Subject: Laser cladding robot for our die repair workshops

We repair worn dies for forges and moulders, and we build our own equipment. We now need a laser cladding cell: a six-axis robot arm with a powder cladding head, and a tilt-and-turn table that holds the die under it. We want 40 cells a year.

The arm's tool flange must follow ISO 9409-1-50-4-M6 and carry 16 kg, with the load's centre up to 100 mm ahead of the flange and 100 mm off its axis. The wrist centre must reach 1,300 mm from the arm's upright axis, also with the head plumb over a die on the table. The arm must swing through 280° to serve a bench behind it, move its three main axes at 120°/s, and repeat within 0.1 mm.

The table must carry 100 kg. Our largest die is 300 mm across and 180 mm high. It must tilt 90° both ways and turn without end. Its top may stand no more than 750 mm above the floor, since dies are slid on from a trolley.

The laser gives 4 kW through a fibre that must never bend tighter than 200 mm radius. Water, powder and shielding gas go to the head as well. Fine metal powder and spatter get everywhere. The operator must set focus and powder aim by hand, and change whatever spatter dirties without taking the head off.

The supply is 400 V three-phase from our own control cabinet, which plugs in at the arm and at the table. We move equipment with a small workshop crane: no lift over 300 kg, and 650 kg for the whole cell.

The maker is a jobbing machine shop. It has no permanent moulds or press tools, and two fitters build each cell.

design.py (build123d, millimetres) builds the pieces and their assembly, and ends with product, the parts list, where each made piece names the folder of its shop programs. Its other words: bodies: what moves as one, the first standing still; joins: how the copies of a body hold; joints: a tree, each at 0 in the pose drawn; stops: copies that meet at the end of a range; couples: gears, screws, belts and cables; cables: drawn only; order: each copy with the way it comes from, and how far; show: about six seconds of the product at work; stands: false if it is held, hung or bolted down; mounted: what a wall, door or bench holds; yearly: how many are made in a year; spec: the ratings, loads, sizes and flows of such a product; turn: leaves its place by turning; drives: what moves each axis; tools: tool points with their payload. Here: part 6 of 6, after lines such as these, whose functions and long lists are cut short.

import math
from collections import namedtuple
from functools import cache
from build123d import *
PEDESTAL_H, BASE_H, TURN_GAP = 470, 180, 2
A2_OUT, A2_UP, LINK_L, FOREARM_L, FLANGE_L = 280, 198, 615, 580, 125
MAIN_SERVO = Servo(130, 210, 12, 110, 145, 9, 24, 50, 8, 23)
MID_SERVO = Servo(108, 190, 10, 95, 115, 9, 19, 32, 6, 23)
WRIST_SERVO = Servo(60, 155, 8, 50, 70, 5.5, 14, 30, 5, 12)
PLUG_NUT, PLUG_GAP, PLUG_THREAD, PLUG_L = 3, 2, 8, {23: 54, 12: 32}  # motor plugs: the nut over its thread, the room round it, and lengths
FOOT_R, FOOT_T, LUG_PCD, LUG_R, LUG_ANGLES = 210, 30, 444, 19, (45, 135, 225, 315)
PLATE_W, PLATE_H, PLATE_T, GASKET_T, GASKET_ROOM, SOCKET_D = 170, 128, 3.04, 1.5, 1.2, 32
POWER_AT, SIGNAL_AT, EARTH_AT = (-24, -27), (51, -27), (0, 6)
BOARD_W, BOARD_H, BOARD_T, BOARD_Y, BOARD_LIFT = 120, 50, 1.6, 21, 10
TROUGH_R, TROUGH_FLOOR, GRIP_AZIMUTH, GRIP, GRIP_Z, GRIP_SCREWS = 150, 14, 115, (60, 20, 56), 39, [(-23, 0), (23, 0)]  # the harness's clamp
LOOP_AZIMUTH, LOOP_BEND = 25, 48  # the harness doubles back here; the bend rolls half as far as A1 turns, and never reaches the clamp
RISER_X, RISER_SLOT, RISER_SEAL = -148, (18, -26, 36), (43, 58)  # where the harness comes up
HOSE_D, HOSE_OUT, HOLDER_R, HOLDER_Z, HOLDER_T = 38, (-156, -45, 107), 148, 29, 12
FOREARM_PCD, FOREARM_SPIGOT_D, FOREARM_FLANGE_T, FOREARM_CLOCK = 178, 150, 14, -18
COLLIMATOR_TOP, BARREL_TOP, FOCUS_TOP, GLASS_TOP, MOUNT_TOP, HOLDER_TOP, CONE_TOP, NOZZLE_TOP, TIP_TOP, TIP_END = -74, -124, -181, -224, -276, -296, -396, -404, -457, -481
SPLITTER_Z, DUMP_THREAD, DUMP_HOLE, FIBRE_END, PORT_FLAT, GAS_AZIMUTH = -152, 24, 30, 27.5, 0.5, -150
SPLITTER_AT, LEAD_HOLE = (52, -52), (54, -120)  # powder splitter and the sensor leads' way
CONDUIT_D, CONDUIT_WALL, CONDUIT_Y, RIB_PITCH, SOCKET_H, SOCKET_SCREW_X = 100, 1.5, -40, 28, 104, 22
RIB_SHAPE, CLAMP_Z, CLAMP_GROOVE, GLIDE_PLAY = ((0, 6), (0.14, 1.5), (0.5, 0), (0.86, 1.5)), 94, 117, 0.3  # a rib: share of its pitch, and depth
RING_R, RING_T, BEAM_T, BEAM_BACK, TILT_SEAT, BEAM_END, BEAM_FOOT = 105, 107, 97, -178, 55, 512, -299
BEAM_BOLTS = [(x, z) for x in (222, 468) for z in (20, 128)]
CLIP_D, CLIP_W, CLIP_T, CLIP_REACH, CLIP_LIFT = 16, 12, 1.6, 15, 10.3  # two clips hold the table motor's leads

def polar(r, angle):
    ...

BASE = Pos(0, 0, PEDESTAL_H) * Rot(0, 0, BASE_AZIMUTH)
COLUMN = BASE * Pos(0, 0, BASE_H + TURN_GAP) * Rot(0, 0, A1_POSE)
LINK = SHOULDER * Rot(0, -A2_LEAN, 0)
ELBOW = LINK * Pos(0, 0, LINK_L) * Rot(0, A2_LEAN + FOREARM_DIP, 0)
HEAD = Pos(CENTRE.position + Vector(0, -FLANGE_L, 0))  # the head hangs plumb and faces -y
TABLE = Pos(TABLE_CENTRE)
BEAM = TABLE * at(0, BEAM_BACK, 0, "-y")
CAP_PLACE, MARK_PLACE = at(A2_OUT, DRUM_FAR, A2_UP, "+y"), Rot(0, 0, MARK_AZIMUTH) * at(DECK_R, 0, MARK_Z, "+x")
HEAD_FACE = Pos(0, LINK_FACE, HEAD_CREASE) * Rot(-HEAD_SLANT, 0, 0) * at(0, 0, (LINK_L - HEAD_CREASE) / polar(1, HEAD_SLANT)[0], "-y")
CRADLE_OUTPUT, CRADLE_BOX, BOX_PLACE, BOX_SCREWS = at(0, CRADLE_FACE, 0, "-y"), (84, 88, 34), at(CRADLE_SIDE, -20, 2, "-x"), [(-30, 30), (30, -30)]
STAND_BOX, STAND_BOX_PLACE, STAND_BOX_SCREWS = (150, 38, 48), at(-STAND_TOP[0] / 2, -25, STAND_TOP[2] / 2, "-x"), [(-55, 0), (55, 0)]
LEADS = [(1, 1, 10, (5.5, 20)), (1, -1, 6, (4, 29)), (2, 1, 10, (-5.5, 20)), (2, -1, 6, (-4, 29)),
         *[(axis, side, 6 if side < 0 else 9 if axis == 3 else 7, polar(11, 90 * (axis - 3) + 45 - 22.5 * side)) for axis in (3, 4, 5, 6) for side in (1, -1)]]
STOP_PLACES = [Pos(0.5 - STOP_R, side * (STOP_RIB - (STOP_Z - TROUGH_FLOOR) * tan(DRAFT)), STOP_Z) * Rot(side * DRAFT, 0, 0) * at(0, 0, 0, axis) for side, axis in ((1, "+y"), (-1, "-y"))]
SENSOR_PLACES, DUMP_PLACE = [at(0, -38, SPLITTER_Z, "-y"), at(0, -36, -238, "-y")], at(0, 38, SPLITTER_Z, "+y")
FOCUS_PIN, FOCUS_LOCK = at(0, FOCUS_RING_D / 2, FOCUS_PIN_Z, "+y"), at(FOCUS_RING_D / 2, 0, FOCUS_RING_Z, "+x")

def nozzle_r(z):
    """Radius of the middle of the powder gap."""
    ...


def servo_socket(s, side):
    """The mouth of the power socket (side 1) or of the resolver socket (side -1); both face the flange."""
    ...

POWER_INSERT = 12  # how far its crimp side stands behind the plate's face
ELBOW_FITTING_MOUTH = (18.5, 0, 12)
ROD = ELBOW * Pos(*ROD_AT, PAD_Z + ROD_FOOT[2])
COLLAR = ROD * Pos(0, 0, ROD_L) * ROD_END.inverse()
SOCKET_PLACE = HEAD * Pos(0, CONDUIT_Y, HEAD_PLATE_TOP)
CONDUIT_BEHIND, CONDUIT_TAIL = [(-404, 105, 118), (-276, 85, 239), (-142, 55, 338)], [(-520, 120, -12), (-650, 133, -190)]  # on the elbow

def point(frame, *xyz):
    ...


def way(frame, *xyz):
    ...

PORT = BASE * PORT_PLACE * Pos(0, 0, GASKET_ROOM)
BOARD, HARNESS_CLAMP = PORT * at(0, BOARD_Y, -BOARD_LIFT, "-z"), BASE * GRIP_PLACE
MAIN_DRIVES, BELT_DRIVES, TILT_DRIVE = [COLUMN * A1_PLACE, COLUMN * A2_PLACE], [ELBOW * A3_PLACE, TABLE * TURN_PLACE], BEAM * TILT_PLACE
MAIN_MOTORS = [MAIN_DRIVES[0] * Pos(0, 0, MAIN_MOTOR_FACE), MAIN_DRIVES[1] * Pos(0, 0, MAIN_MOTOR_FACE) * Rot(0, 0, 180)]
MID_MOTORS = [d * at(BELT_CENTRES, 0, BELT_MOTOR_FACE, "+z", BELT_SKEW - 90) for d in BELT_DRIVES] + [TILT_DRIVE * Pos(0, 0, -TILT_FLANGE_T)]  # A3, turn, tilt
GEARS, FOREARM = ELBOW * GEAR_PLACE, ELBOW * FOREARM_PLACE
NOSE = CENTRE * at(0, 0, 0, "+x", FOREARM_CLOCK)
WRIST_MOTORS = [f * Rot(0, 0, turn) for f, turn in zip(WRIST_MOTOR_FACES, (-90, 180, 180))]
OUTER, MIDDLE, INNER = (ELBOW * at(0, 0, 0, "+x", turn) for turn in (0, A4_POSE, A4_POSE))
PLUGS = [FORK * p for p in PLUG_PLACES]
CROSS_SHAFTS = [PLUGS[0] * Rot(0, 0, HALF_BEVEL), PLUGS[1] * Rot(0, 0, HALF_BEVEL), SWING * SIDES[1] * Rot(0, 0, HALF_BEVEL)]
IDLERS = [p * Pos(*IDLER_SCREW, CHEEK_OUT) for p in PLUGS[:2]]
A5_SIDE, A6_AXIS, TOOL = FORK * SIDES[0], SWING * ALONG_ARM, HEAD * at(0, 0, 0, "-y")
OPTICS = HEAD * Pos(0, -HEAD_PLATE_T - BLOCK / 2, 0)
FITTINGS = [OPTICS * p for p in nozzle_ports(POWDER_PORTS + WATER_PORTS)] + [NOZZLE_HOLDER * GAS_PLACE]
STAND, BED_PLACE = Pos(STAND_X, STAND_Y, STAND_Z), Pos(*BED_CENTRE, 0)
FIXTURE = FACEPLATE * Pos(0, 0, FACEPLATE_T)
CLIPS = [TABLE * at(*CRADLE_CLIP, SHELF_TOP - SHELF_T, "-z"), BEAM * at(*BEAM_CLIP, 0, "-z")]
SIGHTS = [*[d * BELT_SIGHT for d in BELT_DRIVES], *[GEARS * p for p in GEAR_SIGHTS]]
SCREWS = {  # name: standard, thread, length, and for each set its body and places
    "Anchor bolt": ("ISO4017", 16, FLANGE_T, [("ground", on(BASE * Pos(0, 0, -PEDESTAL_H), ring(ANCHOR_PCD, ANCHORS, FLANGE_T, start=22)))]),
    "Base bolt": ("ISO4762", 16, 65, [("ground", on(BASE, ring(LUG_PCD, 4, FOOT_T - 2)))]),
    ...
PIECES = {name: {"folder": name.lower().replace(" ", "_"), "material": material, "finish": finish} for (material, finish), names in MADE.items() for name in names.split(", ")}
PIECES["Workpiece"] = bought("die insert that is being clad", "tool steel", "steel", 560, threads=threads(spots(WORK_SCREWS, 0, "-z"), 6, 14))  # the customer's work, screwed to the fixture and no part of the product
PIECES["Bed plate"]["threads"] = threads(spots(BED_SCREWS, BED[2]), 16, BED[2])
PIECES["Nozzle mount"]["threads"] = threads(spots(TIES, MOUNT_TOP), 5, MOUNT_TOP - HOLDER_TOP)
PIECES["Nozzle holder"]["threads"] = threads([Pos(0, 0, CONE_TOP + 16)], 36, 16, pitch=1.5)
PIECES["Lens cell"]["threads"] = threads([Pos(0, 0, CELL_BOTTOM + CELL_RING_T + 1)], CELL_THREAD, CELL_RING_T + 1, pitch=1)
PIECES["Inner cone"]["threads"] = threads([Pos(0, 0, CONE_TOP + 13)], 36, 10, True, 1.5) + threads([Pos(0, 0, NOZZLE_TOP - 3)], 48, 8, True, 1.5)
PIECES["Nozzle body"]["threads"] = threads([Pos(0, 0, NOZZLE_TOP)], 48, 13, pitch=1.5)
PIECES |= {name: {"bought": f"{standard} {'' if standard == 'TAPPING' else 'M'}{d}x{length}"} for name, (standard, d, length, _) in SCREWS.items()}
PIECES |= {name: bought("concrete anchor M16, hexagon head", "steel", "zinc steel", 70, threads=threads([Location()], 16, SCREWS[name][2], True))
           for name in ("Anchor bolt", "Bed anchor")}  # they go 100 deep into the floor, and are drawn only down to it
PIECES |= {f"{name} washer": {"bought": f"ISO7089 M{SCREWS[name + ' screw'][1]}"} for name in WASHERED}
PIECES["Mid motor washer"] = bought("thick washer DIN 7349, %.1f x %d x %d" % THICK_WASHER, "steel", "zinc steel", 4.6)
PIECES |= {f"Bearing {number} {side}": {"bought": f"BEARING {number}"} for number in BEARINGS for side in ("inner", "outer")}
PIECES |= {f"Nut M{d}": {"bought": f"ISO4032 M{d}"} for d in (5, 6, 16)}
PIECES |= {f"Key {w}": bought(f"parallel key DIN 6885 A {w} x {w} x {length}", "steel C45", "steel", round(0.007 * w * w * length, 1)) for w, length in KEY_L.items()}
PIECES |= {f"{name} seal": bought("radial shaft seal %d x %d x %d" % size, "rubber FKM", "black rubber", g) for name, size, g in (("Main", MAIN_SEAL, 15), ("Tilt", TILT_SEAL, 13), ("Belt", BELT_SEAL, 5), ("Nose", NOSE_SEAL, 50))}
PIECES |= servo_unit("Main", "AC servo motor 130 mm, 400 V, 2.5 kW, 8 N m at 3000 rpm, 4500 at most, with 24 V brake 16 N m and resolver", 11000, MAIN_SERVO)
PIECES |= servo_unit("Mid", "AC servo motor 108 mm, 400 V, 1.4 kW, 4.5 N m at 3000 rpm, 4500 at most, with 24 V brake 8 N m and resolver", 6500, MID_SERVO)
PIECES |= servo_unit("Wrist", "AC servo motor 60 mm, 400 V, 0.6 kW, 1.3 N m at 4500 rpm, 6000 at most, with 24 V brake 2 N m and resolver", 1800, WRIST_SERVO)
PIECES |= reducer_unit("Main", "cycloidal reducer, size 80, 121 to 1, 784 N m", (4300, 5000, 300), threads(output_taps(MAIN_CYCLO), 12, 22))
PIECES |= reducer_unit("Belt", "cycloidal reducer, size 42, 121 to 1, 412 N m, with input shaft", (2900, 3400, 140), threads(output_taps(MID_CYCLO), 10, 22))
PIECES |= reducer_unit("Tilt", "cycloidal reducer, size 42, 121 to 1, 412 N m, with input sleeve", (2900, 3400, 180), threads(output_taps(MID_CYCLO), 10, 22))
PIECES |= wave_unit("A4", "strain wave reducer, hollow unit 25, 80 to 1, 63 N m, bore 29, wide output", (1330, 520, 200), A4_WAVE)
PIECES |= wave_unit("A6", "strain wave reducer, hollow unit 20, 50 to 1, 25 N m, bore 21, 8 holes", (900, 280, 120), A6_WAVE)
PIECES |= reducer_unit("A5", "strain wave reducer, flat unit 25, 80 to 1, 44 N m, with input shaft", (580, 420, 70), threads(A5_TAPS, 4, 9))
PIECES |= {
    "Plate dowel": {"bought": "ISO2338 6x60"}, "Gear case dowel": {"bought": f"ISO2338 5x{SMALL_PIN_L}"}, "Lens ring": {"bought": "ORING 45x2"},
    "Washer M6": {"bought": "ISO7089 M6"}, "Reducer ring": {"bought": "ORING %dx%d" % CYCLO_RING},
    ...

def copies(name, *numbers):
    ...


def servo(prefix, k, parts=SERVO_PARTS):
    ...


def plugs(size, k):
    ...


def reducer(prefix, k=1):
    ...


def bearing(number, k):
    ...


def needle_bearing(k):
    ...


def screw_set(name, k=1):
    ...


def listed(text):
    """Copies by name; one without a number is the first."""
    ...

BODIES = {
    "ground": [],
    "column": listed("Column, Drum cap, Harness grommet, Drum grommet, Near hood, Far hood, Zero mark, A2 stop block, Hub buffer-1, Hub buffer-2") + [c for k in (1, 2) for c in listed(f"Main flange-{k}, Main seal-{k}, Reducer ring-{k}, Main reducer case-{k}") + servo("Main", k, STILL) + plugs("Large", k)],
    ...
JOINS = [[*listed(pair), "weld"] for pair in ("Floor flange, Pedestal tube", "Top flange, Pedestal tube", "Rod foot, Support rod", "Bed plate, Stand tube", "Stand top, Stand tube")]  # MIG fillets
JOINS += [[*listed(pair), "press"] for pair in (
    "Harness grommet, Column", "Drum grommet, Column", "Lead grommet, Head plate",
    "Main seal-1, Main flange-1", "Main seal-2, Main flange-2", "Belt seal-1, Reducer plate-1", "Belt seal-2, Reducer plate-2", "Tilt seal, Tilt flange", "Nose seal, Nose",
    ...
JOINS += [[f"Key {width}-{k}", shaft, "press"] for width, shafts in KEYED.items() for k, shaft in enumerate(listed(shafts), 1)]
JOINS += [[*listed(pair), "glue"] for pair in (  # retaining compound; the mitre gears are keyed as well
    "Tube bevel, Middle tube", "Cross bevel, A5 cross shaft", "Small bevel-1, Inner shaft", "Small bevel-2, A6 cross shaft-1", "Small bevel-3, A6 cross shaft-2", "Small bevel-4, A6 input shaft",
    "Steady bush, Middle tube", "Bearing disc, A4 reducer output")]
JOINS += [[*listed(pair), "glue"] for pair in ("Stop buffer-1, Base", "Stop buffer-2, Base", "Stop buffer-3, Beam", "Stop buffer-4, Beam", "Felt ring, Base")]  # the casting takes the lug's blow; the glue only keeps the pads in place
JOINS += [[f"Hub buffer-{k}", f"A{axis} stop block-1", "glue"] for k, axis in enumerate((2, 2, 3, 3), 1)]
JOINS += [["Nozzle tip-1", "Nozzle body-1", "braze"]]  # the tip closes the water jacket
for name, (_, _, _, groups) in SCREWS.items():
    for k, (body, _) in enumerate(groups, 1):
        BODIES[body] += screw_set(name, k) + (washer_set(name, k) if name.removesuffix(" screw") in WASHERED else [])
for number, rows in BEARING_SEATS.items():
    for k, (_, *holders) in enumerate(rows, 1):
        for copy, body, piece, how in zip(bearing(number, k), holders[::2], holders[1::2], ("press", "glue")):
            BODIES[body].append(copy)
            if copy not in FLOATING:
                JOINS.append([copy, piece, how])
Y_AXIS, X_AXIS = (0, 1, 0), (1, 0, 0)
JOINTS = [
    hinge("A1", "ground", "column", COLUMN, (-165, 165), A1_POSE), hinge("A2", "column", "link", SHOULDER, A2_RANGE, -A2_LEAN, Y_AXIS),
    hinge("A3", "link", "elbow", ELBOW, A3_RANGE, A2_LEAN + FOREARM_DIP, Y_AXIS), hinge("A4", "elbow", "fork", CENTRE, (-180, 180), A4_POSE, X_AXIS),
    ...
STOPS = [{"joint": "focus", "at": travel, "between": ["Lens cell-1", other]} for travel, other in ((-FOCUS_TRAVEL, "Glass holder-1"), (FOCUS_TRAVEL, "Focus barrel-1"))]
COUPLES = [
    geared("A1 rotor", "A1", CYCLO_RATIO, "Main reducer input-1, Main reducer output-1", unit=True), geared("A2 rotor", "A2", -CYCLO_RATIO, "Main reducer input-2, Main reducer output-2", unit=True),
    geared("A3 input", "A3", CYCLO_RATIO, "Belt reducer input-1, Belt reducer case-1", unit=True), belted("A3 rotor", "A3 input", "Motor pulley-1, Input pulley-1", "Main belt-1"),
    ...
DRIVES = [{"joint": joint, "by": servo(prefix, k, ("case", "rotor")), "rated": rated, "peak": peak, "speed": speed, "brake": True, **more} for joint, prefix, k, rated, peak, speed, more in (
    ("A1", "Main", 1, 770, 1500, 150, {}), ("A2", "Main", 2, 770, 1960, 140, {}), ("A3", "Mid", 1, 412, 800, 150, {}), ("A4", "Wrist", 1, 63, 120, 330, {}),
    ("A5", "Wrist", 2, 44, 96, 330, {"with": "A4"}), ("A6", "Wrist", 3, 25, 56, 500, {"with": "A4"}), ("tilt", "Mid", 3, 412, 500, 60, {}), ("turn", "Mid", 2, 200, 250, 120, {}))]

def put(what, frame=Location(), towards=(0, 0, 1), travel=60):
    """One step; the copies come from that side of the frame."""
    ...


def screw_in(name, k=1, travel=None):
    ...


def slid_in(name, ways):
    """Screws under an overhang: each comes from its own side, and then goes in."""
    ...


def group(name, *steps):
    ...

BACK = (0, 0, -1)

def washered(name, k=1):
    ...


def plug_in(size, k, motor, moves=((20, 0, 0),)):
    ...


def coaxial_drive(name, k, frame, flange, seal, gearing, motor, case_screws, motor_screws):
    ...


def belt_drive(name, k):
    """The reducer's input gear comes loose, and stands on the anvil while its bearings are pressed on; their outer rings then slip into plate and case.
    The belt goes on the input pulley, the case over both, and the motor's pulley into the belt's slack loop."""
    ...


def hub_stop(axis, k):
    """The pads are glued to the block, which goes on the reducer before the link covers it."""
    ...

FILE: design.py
def wrist_motor(k):
    name = f"A{k + 3} motor"
    return [group(name, put(servo("Wrist", k)), put(f"A{k + 3} pulley", GEARS), screw_in("Pulley set screw", 2 * k - 1, 14)), put(f"@{name}", GEARS, BACK), *washered("Wrist motor screw", k)]


def wrist_belt(k):
    return [put(f"Wrist belt-{k}", IDLERS[k - 1], travel=20), put(f"Idler stud-{k}, Idler roller-{k}", IDLERS[k - 1], Y_AXIS, 40), screw_in("Idler screw", k)]


def cross_shaft(k, shaft, key, bevel):
    """The shaft stands on the anvil: one bearing is pressed on, the plug slips over it, and the other is pressed on after."""
    frame = CROSS_SHAFTS[k - 1]
    return group(f"cross shaft {k}", put(shaft), put(bearing(6800, 2 * k - 1), frame), put(f"Bearing plug-{k}", frame), put(bearing(6800, 2 * k), frame),
                 put(key, frame, X_AXIS, 10), put(bevel, frame, BACK))


def pulley_on(k, frame):
    return [put(f"Key 3-{k + 4}", frame, X_AXIS, 10), put(f"Wrist pulley-{k}", frame), screw_in("Pulley set screw", k + 4, 14)]


def drum_plug(copy, side):
    """Off its socket, round into the notch at the motor's corner, and out past the drum's rim."""
    return {"put": [copy], "path": [list(way(MAIN_MOTORS[1], *move)) for move in ((0, 0, PLUG_THREAD + 2), (-1, 41.5 * side, 0), (-22.5, 0, 0), (0, 0, -160))]}


POSITIONER_ORDER = [
    group("stand", put("Bed plate"), put("Stand tube"), put("Stand top")), put("@stand", towards=(1, 0, 0)),
    group("levellers", put(screw_set("Levelling screw")), put(copies("Nut M16", 1, 2, 3, 4), towards=BACK)), put("@levellers"), screw_in("Bed anchor"),
    put("Stand box", STAND * STAND_BOX_PLACE), screw_in("Box screw", 2), put(copies("Table power socket", 1, 2), towards=BACK, travel=10), put("Table signal socket", towards=Y_AXIS, travel=10),
    put("Mount dowel-2, Mount pin-2"), put("Beam"), *slid_in("Beam bolt", [way(BEAM, 0, 0, 100 if z > BEAM_T else -100) for _, z in BEAM_BOLTS]),
    coaxial_drive("tilt drive", 5, TILT_DRIVE, "Tilt flange", "Tilt seal", reducer("Tilt"), servo("Mid", 3), ("Mid case screw", 3), ("Tilt motor screw", 1)), put("@tilt drive", BEAM, travel=130), screw_in("Tilt flange screw"),
    put(copies("Stop buffer", 3, 4), BEAM, BACK, 25), group("cradle", put("Cradle"), screw_in("Stop lug", 2)),
    put("@cradle", BEAM, BACK), screw_in("Cradle screw"), *belt_drive("table drive", 2), {"put": ["@table drive"], "path": [[0, 0, 15], [0, 250, 0]]}, screw_in("Plate screw", 2),
    plug_in("Large", 4, MID_MOTORS[1]), plug_in("Large", 5, MID_MOTORS[2]), *[step for k, p in enumerate(CLIPS, 1) for step in (put(f"Cable clip-{k}", p, travel=30), screw_in("Clip screw", k))],
    put("Cradle box", TABLE * BOX_PLACE), screw_in("Box screw", 1), put("Table hub"), group("faceplate", put("Faceplate"), screw_in("Table stud")), put("@faceplate"), screw_in("Table screw"),
    group("fixture", put("Fixture disc"), put("Workpiece"), screw_in("Work screw")), put("@fixture", travel=100), screw_in("Fixture screw"),
]

ORDER = [
    group("jacket", put("Nozzle body"), put("Nozzle tip", towards=BACK)),
    put("Floor flange"), put("Pedestal tube"), put("Top flange"), put("Mount dowel-1, Mount pin-1"), screw_in("Pedestal earth bolt"), *slid_in("Anchor bolt", [Vector(p.position.X, p.position.Y) / 3 for p in SCREWS["Anchor bolt"][3][0][1]]), *POSITIONER_ORDER,
    *[coaxial_drive(f"A{k} drive", k, MAIN_DRIVES[k - 1], f"Main flange-{k}", f"Main seal-{k}", reducer("Main", k), servo("Main", k), ("Main case screw", k), ("Main motor screw", k)) for k in (1, 2)],
    group("turret", put("Base"), *[put(f"Stop buffer-{k}", BASE * p, travel=12) for k, p in enumerate(STOP_PLACES, 1)], put("Felt ring"), put("Harness clamp", travel=180), screw_in("Harness clamp screw"),
          group("column", put("Column"), put("Harness grommet"), put("Drum grommet", COLUMN, (-1, 0, 0), 20), screw_in("Stop lug"), put("@A1 drive", travel=110), screw_in("A1 flange screw")), put("@column"), screw_in("A1 output screw")),
    put("@turret"), screw_in("Base bolt"),
    *[{"put": [f"Nut M16-{k}"], "path": [[0, 0, -26], list(way(BASE, *polar(80, a), 0))]} for k, a in enumerate(LUG_ANGLES, 5)],
    group("port", put("Connector plate"), put("Power socket, Signal socket", PORT), screw_in("Power socket screw"), put("Socket nut", PORT, BACK), screw_in("Earth bolt"), put("Nut M6-3", PORT),
          put(copies("Stand-off", 1, 2, 3, 4), PORT, BACK), screw_in("Stand-off screw"), put("Feedback board", BOARD), screw_in("Board screw")),
    put("Port gasket", PORT), put("@port", PORT), screw_in("Port screw"), put("Zero mark", COLUMN * MARK_PLACE), screw_in("Mark screw"),
    plug_in("Large", 1, MAIN_MOTORS[0], ((27, 0, 0), (0, 0, -220))), put("Near hood", travel=230), put("Far hood", travel=230), screw_in("Hood screw"),
    {"put": ["@A2 drive"], "path": [list(way(MAIN_MOTORS[1], *move)) for move in ((0, 0, 60), (-3.3, 0, 0), (0, 0, 200))]}, screw_in("A2 flange screw"),
    *[drum_plug(copy, side) for copy, side in zip(plugs("Large", 2), (1, -1))], put("Drum cap", MAIN_DRIVES[1], BACK), screw_in("Cap screw"),
    *hub_stop("A2", 1), put("Link", MAIN_DRIVES[1], travel=90), *washered("A2 output screw"), put("Hub lid", MAIN_DRIVES[1]), screw_in("Lid screw", 1),
    *belt_drive("A3 drive", 1),
    group("elbow", put("Elbow housing"), put("Gear case dowel, Gear case pin", GEARS, BACK), put("@A3 drive", BELT_DRIVES[0], travel=200), screw_in("Plate screw", 1), *hub_stop("A3", 2)),
    put("@elbow", BELT_DRIVES[0], BACK, 90), *washered("A3 output screw"), plug_in("Large", 3, MID_MOTORS[0]), put("Elbow lid", LINK * HEAD_FACE), screw_in("Lid screw", 2),
    put("Link cover", MAIN_DRIVES[1]), screw_in("Link cover screw"), put("Nameplate", MAIN_DRIVES[1]), screw_in("Nameplate screw"),
    put("Forearm", FOREARM), screw_in("Forearm screw"), put("Hose holder", FOREARM, (-1, 0, 0)), screw_in("Holder screw"),
    group("outer tube", put("Outer tube"), put("Key 3-2", OUTER, X_AXIS, 10), put("Input hub", OUTER)),
    group("middle tube", put("Middle tube"), put("Steady bush", MIDDLE, travel=320), put(needle_bearing(1), MIDDLE, BACK), put(needle_bearing(2), MIDDLE),  # a collared mandrel sets the bush's depth
          group("disc", put("Bearing disc"), put(bearing(6803, 1), MIDDLE)), put("@disc", MIDDLE),
          put("Key 3-4", MIDDLE, X_AXIS, 10), put("Tube bevel", MIDDLE)),
    group("inner shaft", put("Inner shaft"), put("Key 2-2", INNER, X_AXIS, 10), put("Small bevel-1", INNER), put("Thrust washer", INNER, BACK, 640)),
    cross_shaft(1, "A5 cross shaft", "Key 3-9", "Cross bevel"), cross_shaft(2, "A6 cross shaft-1", "Key 2-3", "Small bevel-2"), cross_shaft(3, "A6 cross shaft-2", "Key 2-4", "Small bevel-3"),
    group("A6 drive", put(reducer("A6")), put("A6 input shaft", A6_AXIS, BACK), screw_in("A6 input screw"), put("Key 2-5", A6_AXIS, X_AXIS, 10), put("Small bevel-4", A6_AXIS, BACK)),
    group("swing", put("Swing body"), screw_in("Grease plug", 12), put(bearing(6805, 2), PLUGS[2]), put("@A6 drive", A6_AXIS, travel=100), screw_in("A6 case screw"), put("Tool flange", TOOL), screw_in("Tool flange screw"), put("Tool dowel", TOOL)),
    group("nose", put("Nose"), put("Nose seal", NOSE), put(reducer("A4"), NOSE, BACK), screw_in("A4 case screw"), put("@outer tube", NOSE, BACK), screw_in("Input hub screw")),
    put("@nose", NOSE, travel=620), screw_in("Nose screw"), put("@middle tube", NOSE, travel=640), put("@inner shaft", NOSE, travel=660),
    group("fork", put("Fork"), put("Wear sleeve", NOSE, BACK), screw_in("Grease plug", 11)), put("@fork", NOSE), screw_in("Fork screw"),
    put("@cross shaft 1", PLUGS[0]), screw_in("Plug screw", 1), put("@cross shaft 2", PLUGS[1]), screw_in("Plug screw", 2),
    put("@swing", A6_AXIS, travel=120), put(reducer("A5"), A5_SIDE), screw_in("A5 case screw"), screw_in("Swing screw"), put("@cross shaft 3", PLUGS[2]), screw_in("Plug screw", 3),
    *[step for k, frame in enumerate((*CROSS_SHAFTS, A5_SIDE), 1) for step in pulley_on(k, frame)], *wrist_belt(1), *wrist_belt(2),
    put("Wrist cover-1", PLUGS[0], travel=80), screw_in("Wrist cover screw", 1), put("Wrist cover-2", PLUGS[1], travel=80), screw_in("Wrist cover screw", 2),
    put(bearing(6805, 1), GEARS, BACK), put("Key 3-1", OUTER, X_AXIS, 10), put("A4 tube pulley", GEARS, BACK), screw_in("Pulley set screw", 2, 14), put("A4 belt", GEARS, BACK),
    put("Key 3-3", MIDDLE, X_AXIS, 10), put("Tube pulley", GEARS, BACK), screw_in("Pulley set screw", 4, 14), put(bearing(6903, 1), GEARS, BACK), put("A5 belt", GEARS, BACK),
    group("gear case", put("Gear case"), *[put(f"Blanking plug-{k}", SIGHTS[k - 1], travel=10) for k in (3, 4)]), put("@gear case", GEARS, BACK), screw_in("Gear case screw"), *wrist_motor(1), *wrist_motor(2),
    put("Motor spacer", GEARS, BACK, 170), {"put": ["Key 2-1"], "path": [list(way(INNER, 3, 0, 0)), list(way(INNER, 0, 0, -60))]},
    group("A6 motor", put(servo("Wrist", 3)), put("Coupling", GEARS), screw_in("Hub set screw", 1, 14)), put("@A6 motor", GEARS, BACK, 170), *washered("A6 motor screw"),
    *[plug_in("Small", k, m) for k, m in enumerate(WRIST_MOTORS, 1)], put("Motor cover", GEARS, BACK, 300), screw_in("Motor cover screw", 1), screw_in("Motor cover screw", 2),
    group("nozzle", put("@jacket"), put("Inner cone", travel=90), *[put(f"Elbow fitting-{k}", p, travel=10) for k, p in enumerate(FITTINGS[:6], 1)]),
    group("lens cell", put("Lens cell"), put("Focusing lens", towards=BACK), put("Lens ring-2", towards=BACK), put("Retaining ring", towards=BACK)),
    group("focus unit", put("Focus barrel"), put("@lens cell", towards=BACK), put("Focus ring"), put("Focus pin", OPTICS * FOCUS_PIN, travel=20), screw_in("Focus screw")),
    group("drawer", put("Glass drawer"), put("Cover glass"), put("Lens ring-3")),
    group("optics", put("Nozzle mount"), put("Glass holder"), put("@focus unit"), put("Beam splitter"), put("Splitter barrel"),
          put("Lens ring-1"), put("Collimating lens"), put("Collimator block"), screw_in("Tie rod"), put(copies("Nut M5", 1, 2, 3, 4)), put(copies("Photodiode", 1, 2), TOOL),
          put("Nozzle holder", towards=BACK), *[screw_in("Centring screw", k, 26) for k in (1, 2, 3, 4)], put("Elbow fitting-7", FITTINGS[6], travel=10), put("@nozzle", towards=BACK)),
    group("head", put("Head plate"), put("Powder splitter", TOOL), put("Lead grommet", TOOL), put("@optics", TOOL), screw_in("Block screw"), put("Beam dump", TOOL, BACK),
          put("Conduit socket"), screw_in("Socket screw"), screw_in("Lug screw")),
    put("@head", TOOL), screw_in("Head plate screw", travel=130), {"put": listed("Fibre socket, Fibre nut, Fibre adjuster-1, Fibre adjuster-2"), "path": [[0, 0, 16], [0, -130, 0]]},
    put("@drawer", TOOL, travel=80), screw_in("Drawer screw"),
    group("rod", put("Rod foot"), put("Support rod", ROD)), put("@rod", ROD), screw_in("Foot screw"), put("Collar saddle", ROD), screw_in("Rod bolt"), put("Nut M5-9", ROD, (0, -1, 0)),
    put("Conduit end"), put("Conduit", travel=120), put("Collar cap", COLLAR), screw_in("Collar bolt"), put(copies("Nut M5", 5, 6, 7, 8), COLLAR, BACK),
    put("Clamp half-1", TOOL), put("Clamp half-2", TOOL, BACK), put(copies("Washer M6", 1, 2), TOOL), screw_in("Clamp bolt"),
    put(copies("Washer M6", 3, 4), TOOL, BACK), put(copies("Nut M6", 1, 2), TOOL, BACK),
]


# ================================================================ Cables
def run(*legs):
    """Points of a cable's way, from legs of (body, frame, points)."""
    return [(body, point(frame, *p)) for body, frame, points in legs for p in points]


def headings(points):
    steps = [(b[1] - a[1]).normalized() for a, b in zip(points, points[1:])]
    return [steps[0], *[(a + b).normalized() for a, b in zip(steps, steps[1:])], steps[-1]]


def lane(points, across, up, start, side):
    """The way of one cable in a bundle, which doesn't twist; side is the bundle's across at the point numbered start."""
    ahead, sides = headings(points), {}
    for order in (range(start, len(points)), range(start, -1, -1)):
        now = side
        for k in order:
            now = sides[k] = (now - ahead[k] * now.dot(ahead[k])).normalized()
    return [(body, p + sides[k] * across + ahead[k].cross(sides[k]) * up) for k, (body, p) in enumerate(points)]


def cable(d, finish, points):
    return {"d": d, "finish": finish, "through": [[body, [round(v, 2) for v in p], [round(v, 3) for v in ahead]] for (body, p), ahead in zip(points, headings(points))]}


def into_plug(body, motor, s, side, lead=16):
    end = PLUG_L[s.plug] - PLUG_THREAD
    return run((body, motor * servo_socket(s, side), [(0, 0, end + lead), (0, 0, end)]))


def through_clip(body, k, sense):
    return run((body, CLIPS[k], [(CLIP_REACH, sense * y, CLIP_LIFT) for y in (-16, -CLIP_W / 2, CLIP_W / 2, 16)]))


def trough_bend(azimuth, z, radius, angles, aside=0):
    """Points of an upright bend that is wrapped round A1; its centre lies at that height, and so far aside of that azimuth."""
    return [(*polar(-RISER_X, azimuth + math.degrees((aside + along) / -RISER_X)), z + up) for along, up in (polar(radius, a) for a in angles)]


GRIPPED = run(("ground", HARNESS_CLAMP, [(0, y, GRIP_Z) for y in (26, GRIP[1] / 2, -GRIP[1] / 2, -26)]))
LOWER_RUN = TROUGH_FLOOR + GRIP_Z  # in the base
UPPER_RUN = LOWER_RUN + 2 * LOOP_BEND - BASE_H - TURN_GAP  # under the column
RISER_BEND = RISER_SEAL[0] - UPPER_RUN
TROUGH = run(("ground", BASE, [(*polar(TROUGH_R, a), LOWER_RUN) for a in range(GRIP_AZIMUTH - 25, LOOP_AZIMUTH + 10, -16)] + trough_bend(LOOP_AZIMUTH, LOWER_RUN + LOOP_BEND, LOOP_BEND, range(270, 89, -30))),
             ("column", COLUMN, [(*polar(-RISER_X, a), UPPER_RUN) for a in range(LOOP_AZIMUTH + 10, 140, 20)]
              + trough_bend(180, RISER_SEAL[0], RISER_BEND, range(270, 361, 30), -RISER_BEND) + [(RISER_X, 0, z) for z in (RISER_SEAL[1], 70)]))
HOSE = run(("column", COLUMN, [HOSE_OUT, (-151, -82, 103), (-118, -140, 90), (-55, -180, 76), (30, -207, 72), (140, -250, 98)]),
           ("link", LINK, [(-50, -278, -38), (-14, -264, 40), (0, -240, 105), (0, -231, 160), (0, -225, 300), (0, -222, 410), (0, -236, 470), (0, -275, 520), (3, -300, 570), (26, -308, 622)]),
           ("elbow", ELBOW, [(72, -281, 62), (125, -246, 63), (160, -196, 59)]),
           ("elbow", FOREARM, [(-HOLDER_R - 9, 0, FOREARM_FLANGE_T + HOLDER_Z), (-HOLDER_R + 9, 0, FOREARM_FLANGE_T + HOLDER_Z)]))
OVER_ELBOW = run(("elbow", ELBOW, [(169, -104, 52), (160, -87, 84), (122, -80, 104), (60, -82, 114), (0, -84, 120), (-60, -85, 106), (-104, -83, 82), (-140, -68, 66), (-165, -62.5, 60)]))
TRUNK = TROUGH + run(("column", COLUMN, [(-151, -13, 96)])) + HOSE + OVER_ELBOW
RISER_K = len(TROUGH) - 3
BOARD_SOCKETS = [(-45 + 18 * k, 8) for k in range(6)]  # resolvers A1 to A6
BOARD_TRUNK = (0, -13)


def from_base(axis, side):
    """Power leads start at the power socket, resolver leads at the board."""
    if side > 0:
        x, y = POWER_AT[0] + 13 * (axis - 3.5), POWER_AT[1]
        return run(("ground", PORT, [(x, y, PLATE_T - POWER_INSERT), (x - 1, y, -28), (x / 2 - 42, y - 10, -62 - 2 * axis)]))
    x, y = BOARD_SOCKETS[axis - 1]
    return run(("ground", BOARD, [(x, y, BOARD_T), (x, y, 24), (x - 26, y + 8 + 3 * axis, 50)]))


def harness():
    """A power and brake lead and a resolver lead for each motor of the arm. Each is threaded from its motor with bare crimp contacts, which then go into the socket or the board's plugs."""
    def tail(axis, s, u, v):
        return {1: [(RISER_X + u + 8, v, 100), (-120, 8 + v, 112 + u), (-92, 42 + v, 114 + u), (-50, 62 + v, 112 + u), (30, 62 + v, 108), (72, 48 + 10 * s, 110), (80, 4 - 15 * s, 140)],
                2: [(RISER_X + u + 8, v, 106), (-122, 8 + v, 128), (-92, 42 + v, 131), (-50, 64 + v, 131), (30, 64 + v, 128), (80, 56 + 5 * s, 122 + 4 * s), (112, 45, 122 + 5 * s), (150, 45, 122 + 5 * s),
                    (178, 20, 120 + 5 * s), (178, -25, 121 + 5 * s), (188 + 2 * s, -54 + 5 * s, 160 - 4 * s), (197, -40 + 3 * s, A2_UP - 8 - 14 * s)],
                3: [(-200, -62 + 4 * s, 25), (-205, -55 + 4 * s, -40), (-182, -36 + 3 * s, -80), (-154, -22, -100 + 13 * s)],
                4: [(-188, -60, 25), (-186, -45 + 5 * s, -38), (-186 + 5 * s, 10, -58), (-203, 55 + 8 * s, -46)],
                5: [(-200, -50, 62 - 6 * s)], 6: [(-205, -58, 40 - 6 * s), (-243, -45, 8 - 8 * s)]}[axis]

    motors = [*[("column", m, MAIN_SERVO) for m in MAIN_MOTORS], ("elbow", MID_MOTORS[0], MID_SERVO), *[("elbow", m, WRIST_SERVO) for m in WRIST_MOTORS]]
    for axis, side, d, offset in LEADS:
        body, frame, bundle = ("column", COLUMN, TROUGH) if axis < 3 else ("elbow", ELBOW, TRUNK)
        yield cable(d, "#3a3a3a rubber", from_base(axis, side) + lane(GRIPPED, *offset, 1, way(HARNESS_CLAMP, -1, 0, 0)) + lane(bundle, *offset, RISER_K, way(COLUMN, 1, 0, 0))
                    + run((body, frame, tail(axis, side, *offset))) + into_plug(*motors[axis - 1], side))


def tilt_lead(d, side):
    x, _, z = servo_socket(MID_SERVO, side).position + Vector(0, 0, PLUG_L[MID_SERVO.plug] - PLUG_THREAD)
    return cable(d, "#262626 rubber", into_plug("ground", MID_MOTORS[2], MID_SERVO, side, 4)[::-1] + run(("ground", MID_MOTORS[2], [(x, 11 + 13 * side, z + 26 - 3 * side), (x, 45, z + 36 - 5 * side), (x, 82, z + 24 - 5 * side)]),
                 ("ground", Pos(0, 5 * side, 0), [(650, -1018, 340), (654, -1022, 285), (682, -992, 228), (712, -958, 192), (733, -950, 186)])))


# The table motor's leads hang in a loop behind the cradle, and pass outside the circle that the faceplate and the motor sweep.
TABLE_LOOP = (run(("cradle", TABLE, [(138, 36, -98), (100, 8, -94), (20, 0, -94), (-26, 10, -94)])) + through_clip("cradle", 0, -1) + run(("cradle", TABLE, [(-38, 150, -100), (0, 225, -115)]))
              + run(("ground", TABLE, [(110, 268, -130), (240, 245, -110), (318, 170, -60), (312, 60, 20), (262, -20, 70), (226, -85, 88), (262, -125, 88), (318, -135, 50), (322, -160, -30)]))
              + through_clip("ground", 1, 1) + run(("ground", Location(), [(915, -815, 330), (860, -795, 280), (790, -800, 242), (770, -850, 224), (770, -905, 228), (770, -945, 228), (770, -965, 204)])))


def table_lead(d, side):
    x, y, z = (MID_MOTORS[1] * servo_socket(MID_SERVO, side)).position - TABLE.position
    return cable(d, "#262626 rubber", into_plug("cradle", MID_MOTORS[1], MID_SERVO, side, 8)[::-1] + run(("cradle", TABLE, [(x + 2 * side, y - 22, -104 + 6 * side)]))
                 + lane(TABLE_LOOP, side * (CLIP_D - d - 0.6) / 2, 0, 5, Vector(1, 0, 0)))


def head_line(d, finish, points, end=()):
    return cable(d, finish, run(("head", OPTICS, points)) + list(end))


def behind_plate(x, z, side):
    """Out of the back of the conduit's socket and down past the tool flange."""
    return [(x, 22, 112 + z), (x, 40, 76 + z), (x, 62, 72 + z), (x + side / 5, 78, 64 + z), (0.85 * side, 77, 54), (1.1 * side, 68, 16), (side, 61, -30)]


def into_fitting(k):
    reach, _, high = ELBOW_FITTING_MOUTH
    return run(("head", FITTINGS[k], [(reach + 16, 0, high), (reach - 10, 0, high)]))


PALE = "#dcdcdc plastic"
COIL = [(-318 + (52 + 4 * (k // 8)) * math.cos(k * math.pi / 4) + 34 * math.sin(k * math.pi / 4), -92 - 0.6 * k, 30 + (108 - 5 * (k // 8)) * math.sin(k * math.pi / 4) - 14 * math.cos(k * math.pi / 4)) for k in range(2, 43)]


def coil_tie(angle):
    (c, s), loop = polar(1, angle), [polar(19, a) for a in range(0, 361, 45)]
    return cable(2.5, PALE, run(("elbow", ELBOW, [(-318 + (60 + r) * c + 34 * s, y - 106, 30 + (98 + r) * s - 14 * c) for r, y in loop])))


# Rails, all fused in the controller's cabinet, and led in by the two sockets on the base and the three on the stand:
#   400 V three-phase from eight drives: A1, A2 6 A (18 A peak), A3, tilt, turn 3.5 A (10 A), A4 to A6 1.5 A (5 A), each by its power lead.
#   24 V, 6 A, for the brakes: a pair in each power lead, switched by the safety board, which also takes the torque off on a stop.
#   24 V, 0.1 A, for the feedback board, which makes 5 V for its memory and bus buffer, and passes the six resolver leads on to the signal socket.
#   Earth: a core in each power lead to its motor's case, and a lead from the power socket to the earth bolt.
CABLES = [
    *harness(), cable(HOSE_D, "#262626 rubber", HOSE),
    cable(9, "#3a3a3a rubber", run(("ground", PORT, [(*SIGNAL_AT, PLATE_T - 16), (48, -27, -40), (24, -12, -68)]), ("ground", BOARD, [(*BOARD_TRUNK, 28), (*BOARD_TRUNK, BOARD_T)]))),
    cable(4, "green plastic", run(("ground", PORT, [(POWER_AT[0] + 39, POWER_AT[1] - 10, PLATE_T - POWER_INSERT), (16, -35, -24), (12, -22, -30), (6, -11, -19), (2, -5, -7), (*EARTH_AT, -3.5)]))),  # earth
    cable(7, "#b4b4b4 plastic", run(("elbow", ELBOW, COIL))), *[coil_tie(a) for a in (90, 170, 235)],  # spare line, and its ties
    head_line(6, "#6e6e6e plastic", [(0, 6, 100), (0, 2, 40), (0, 0, 5), (0, 0, COLLIMATOR_TOP + FIBRE_END)]),  # fibre; its end lies in the collimator's focus
    head_line(6, PALE, [(14, -4, 110), (19, -12, 82), (30, -28, 69), (36, -34, 40), (32, -6, 0), (48, 30, -22), (52, 35, -43)]),  # powder
    head_line(4, PALE, [(65, 33, -52), (90, 28, -72), (103, 22, -170), (84, 24, -290), (50, 38, -350)], into_fitting(0)),
    head_line(4, PALE, [(52, 30, -61), (70, 5, -100), (78, -24, -170), (58, -38, -280), (42, -40, -350)], into_fitting(3)),
    head_line(4, PALE, [(39, 33, -52), (10, 30, -58), (-45, 28, -62), (-82, 22, -130), (-86, 20, -220), (-66, 26, -305), (-44, 40, -352)], into_fitting(1)),
    head_line(4, PALE, [(44, 28, -52), (48, -10, -62), (47, -38, -76), (30, -53, -84), (-25, -53, -87), (-56, -46, -104), (-78, -34, -170), (-58, -36, -290), (-42, -40, -350)], into_fitting(2)),
    head_line(4, "#303030 plastic", behind_plate(6, 4, 62) + [(64, 60, -150), (66, 60, -290), (68, 50, -335), (60, 16, -362)], into_fitting(4)),  # water in
    head_line(4, "#303030 plastic", behind_plate(-6, 4, -62) + [(-64, 60, -150), (-66, 60, -290), (-68, 50, -335), (-60, 16, -362)], into_fitting(5)),  # water out
    head_line(4, PALE, behind_plate(-5, -3, -54) + [(-62, 66, -130), (-84, 56, -190), (-78, 20, -238), (-52, -16, -280)], into_fitting(6)),  # shielding gas
    *[head_line(3, "#303030 plastic", behind_plate(3 + k, 4 * k - 2, 52 + 2 * k) + [(x, 66, z + 24), (x, 55, z), (x, 36, z), (x + 2, 0, (z + s.Z) / 2), (48, -48, s.Z + 6), (20, -66, s.Z + 2), (2, -60, s.Z), (0, s.Y - 9, s.Z)])
      for k, x, z, s in zip((-1, 1), (LEAD_HOLE[0] - 2, LEAD_HOLE[0] + 2), [LEAD_HOLE[1]] * 2, (p.position for p in SENSOR_PLACES))],
    cable(CONDUIT_D - 17, "#2e2e2e plastic", run(("elbow", SOCKET_PLACE, [(0, 0, CLAMP_GROOVE + RIB_PITCH + 8), (0, 0, CLAMP_GROOVE + RIB_PITCH + 6)]), ("head", SOCKET_PLACE, [(0, 0, SOCKET_H - 6), (0, 0, SOCKET_H - 20)]))),  # the conduit's bending groove, and the lines in it
    cable(CONDUIT_D - 17, "#2e2e2e plastic", run(("elbow", ELBOW, [Vector(CONDUIT_BEHIND[0]) * 0.9 + Vector(CONDUIT_BEHIND[1]) * 0.1, CONDUIT_BEHIND[0], *CONDUIT_TAIL]))),  # the start of its free loop to the laser, without ribs
    *[lead(d, side) for lead in (tilt_lead, table_lead) for d, side in ((9, 1), (6, -1))],
]


def in_fitting(k):
    reach, _, high = ELBOW_FITTING_MOUTH
    return list(point(FITTINGS[k], reach - 2, 0, high))


FLOWS = [{"of": "water", "bar": 4, "in": in_fitting(4), "out": in_fitting(5), "bore": 2},
         {"of": "argon with powder", "bar": 0.5, "in": in_fitting(0), "out": list(point(OPTICS, nozzle_r(TIP_END + 2), 0, TIP_END + 2))},
         {"of": "argon", "bar": 0.5, "in": in_fitting(6), "out": list(point(OPTICS, 0, 0, TIP_END + 2)), "bore": 2}]


def arm(*angles):
    return {f"A{k}": angle for k, angle in enumerate(angles, 1)}


product = {
    "name": "Six-axis laser cladding robot with tilt-and-turn positioner", "yearly": 40, "pieces": PIECES, "bodies": BODIES, "joins": JOINS, "joints": JOINTS, "stops": STOPS, "couples": COUPLES, "drives": DRIVES,
    "tools": [{"on": "Tool flange-1", "at": list(HEAD.position), "payload_kg": 16}, {"on": "Faceplate-1", "at": list(FIXTURE.position), "payload_kg": 100}],
    "cables": CABLES, "order": ORDER,
    "stands": False, "mounted": ["Bed plate-1", *screw_set("Anchor bolt"), *screw_set("Bed anchor")],
    "show": [
        {"move": arm(0.2, 3.5, 1.1, -2.8, -1.8, 5.2), "seconds": 0.8}, {"move": arm(1.7, 5.2, -1.6, -1.2, -2.6, 3.4), "seconds": 0.5, "steady": True},
        {"move": arm(3, 7.1, -4.2, 0.1, -3.5, 2.2), "seconds": 0.5, "steady": True}, {"move": arm(1.7, 5.2, -1.9, -1.2, -2.6, 3.4), "seconds": 0.4},
        {"move": {"turn": 360}, "seconds": 3, "steady": True}, {"move": arm(3.8, 9.2, -5.2, -0.1, -4.6, 3.4) | {"tilt": 15}, "seconds": 0.8},
        {"move": arm(1.7, 0.4, -10.5, 8, 1.2, -12.5), "seconds": 0.6}, {"move": arm(-45, 12, -28, -18, 15, -18) | {"tilt": 0}, "seconds": 1.2}, {"move": arm(0, 0, 0, 0, 0, 0), "seconds": 1.2}],
    "spec": {"grams": 570000, "volts": 400, "flows": FLOWS},  # estimate: arm 230 kg, pedestal 80, head and conduit 12, positioner 250
}
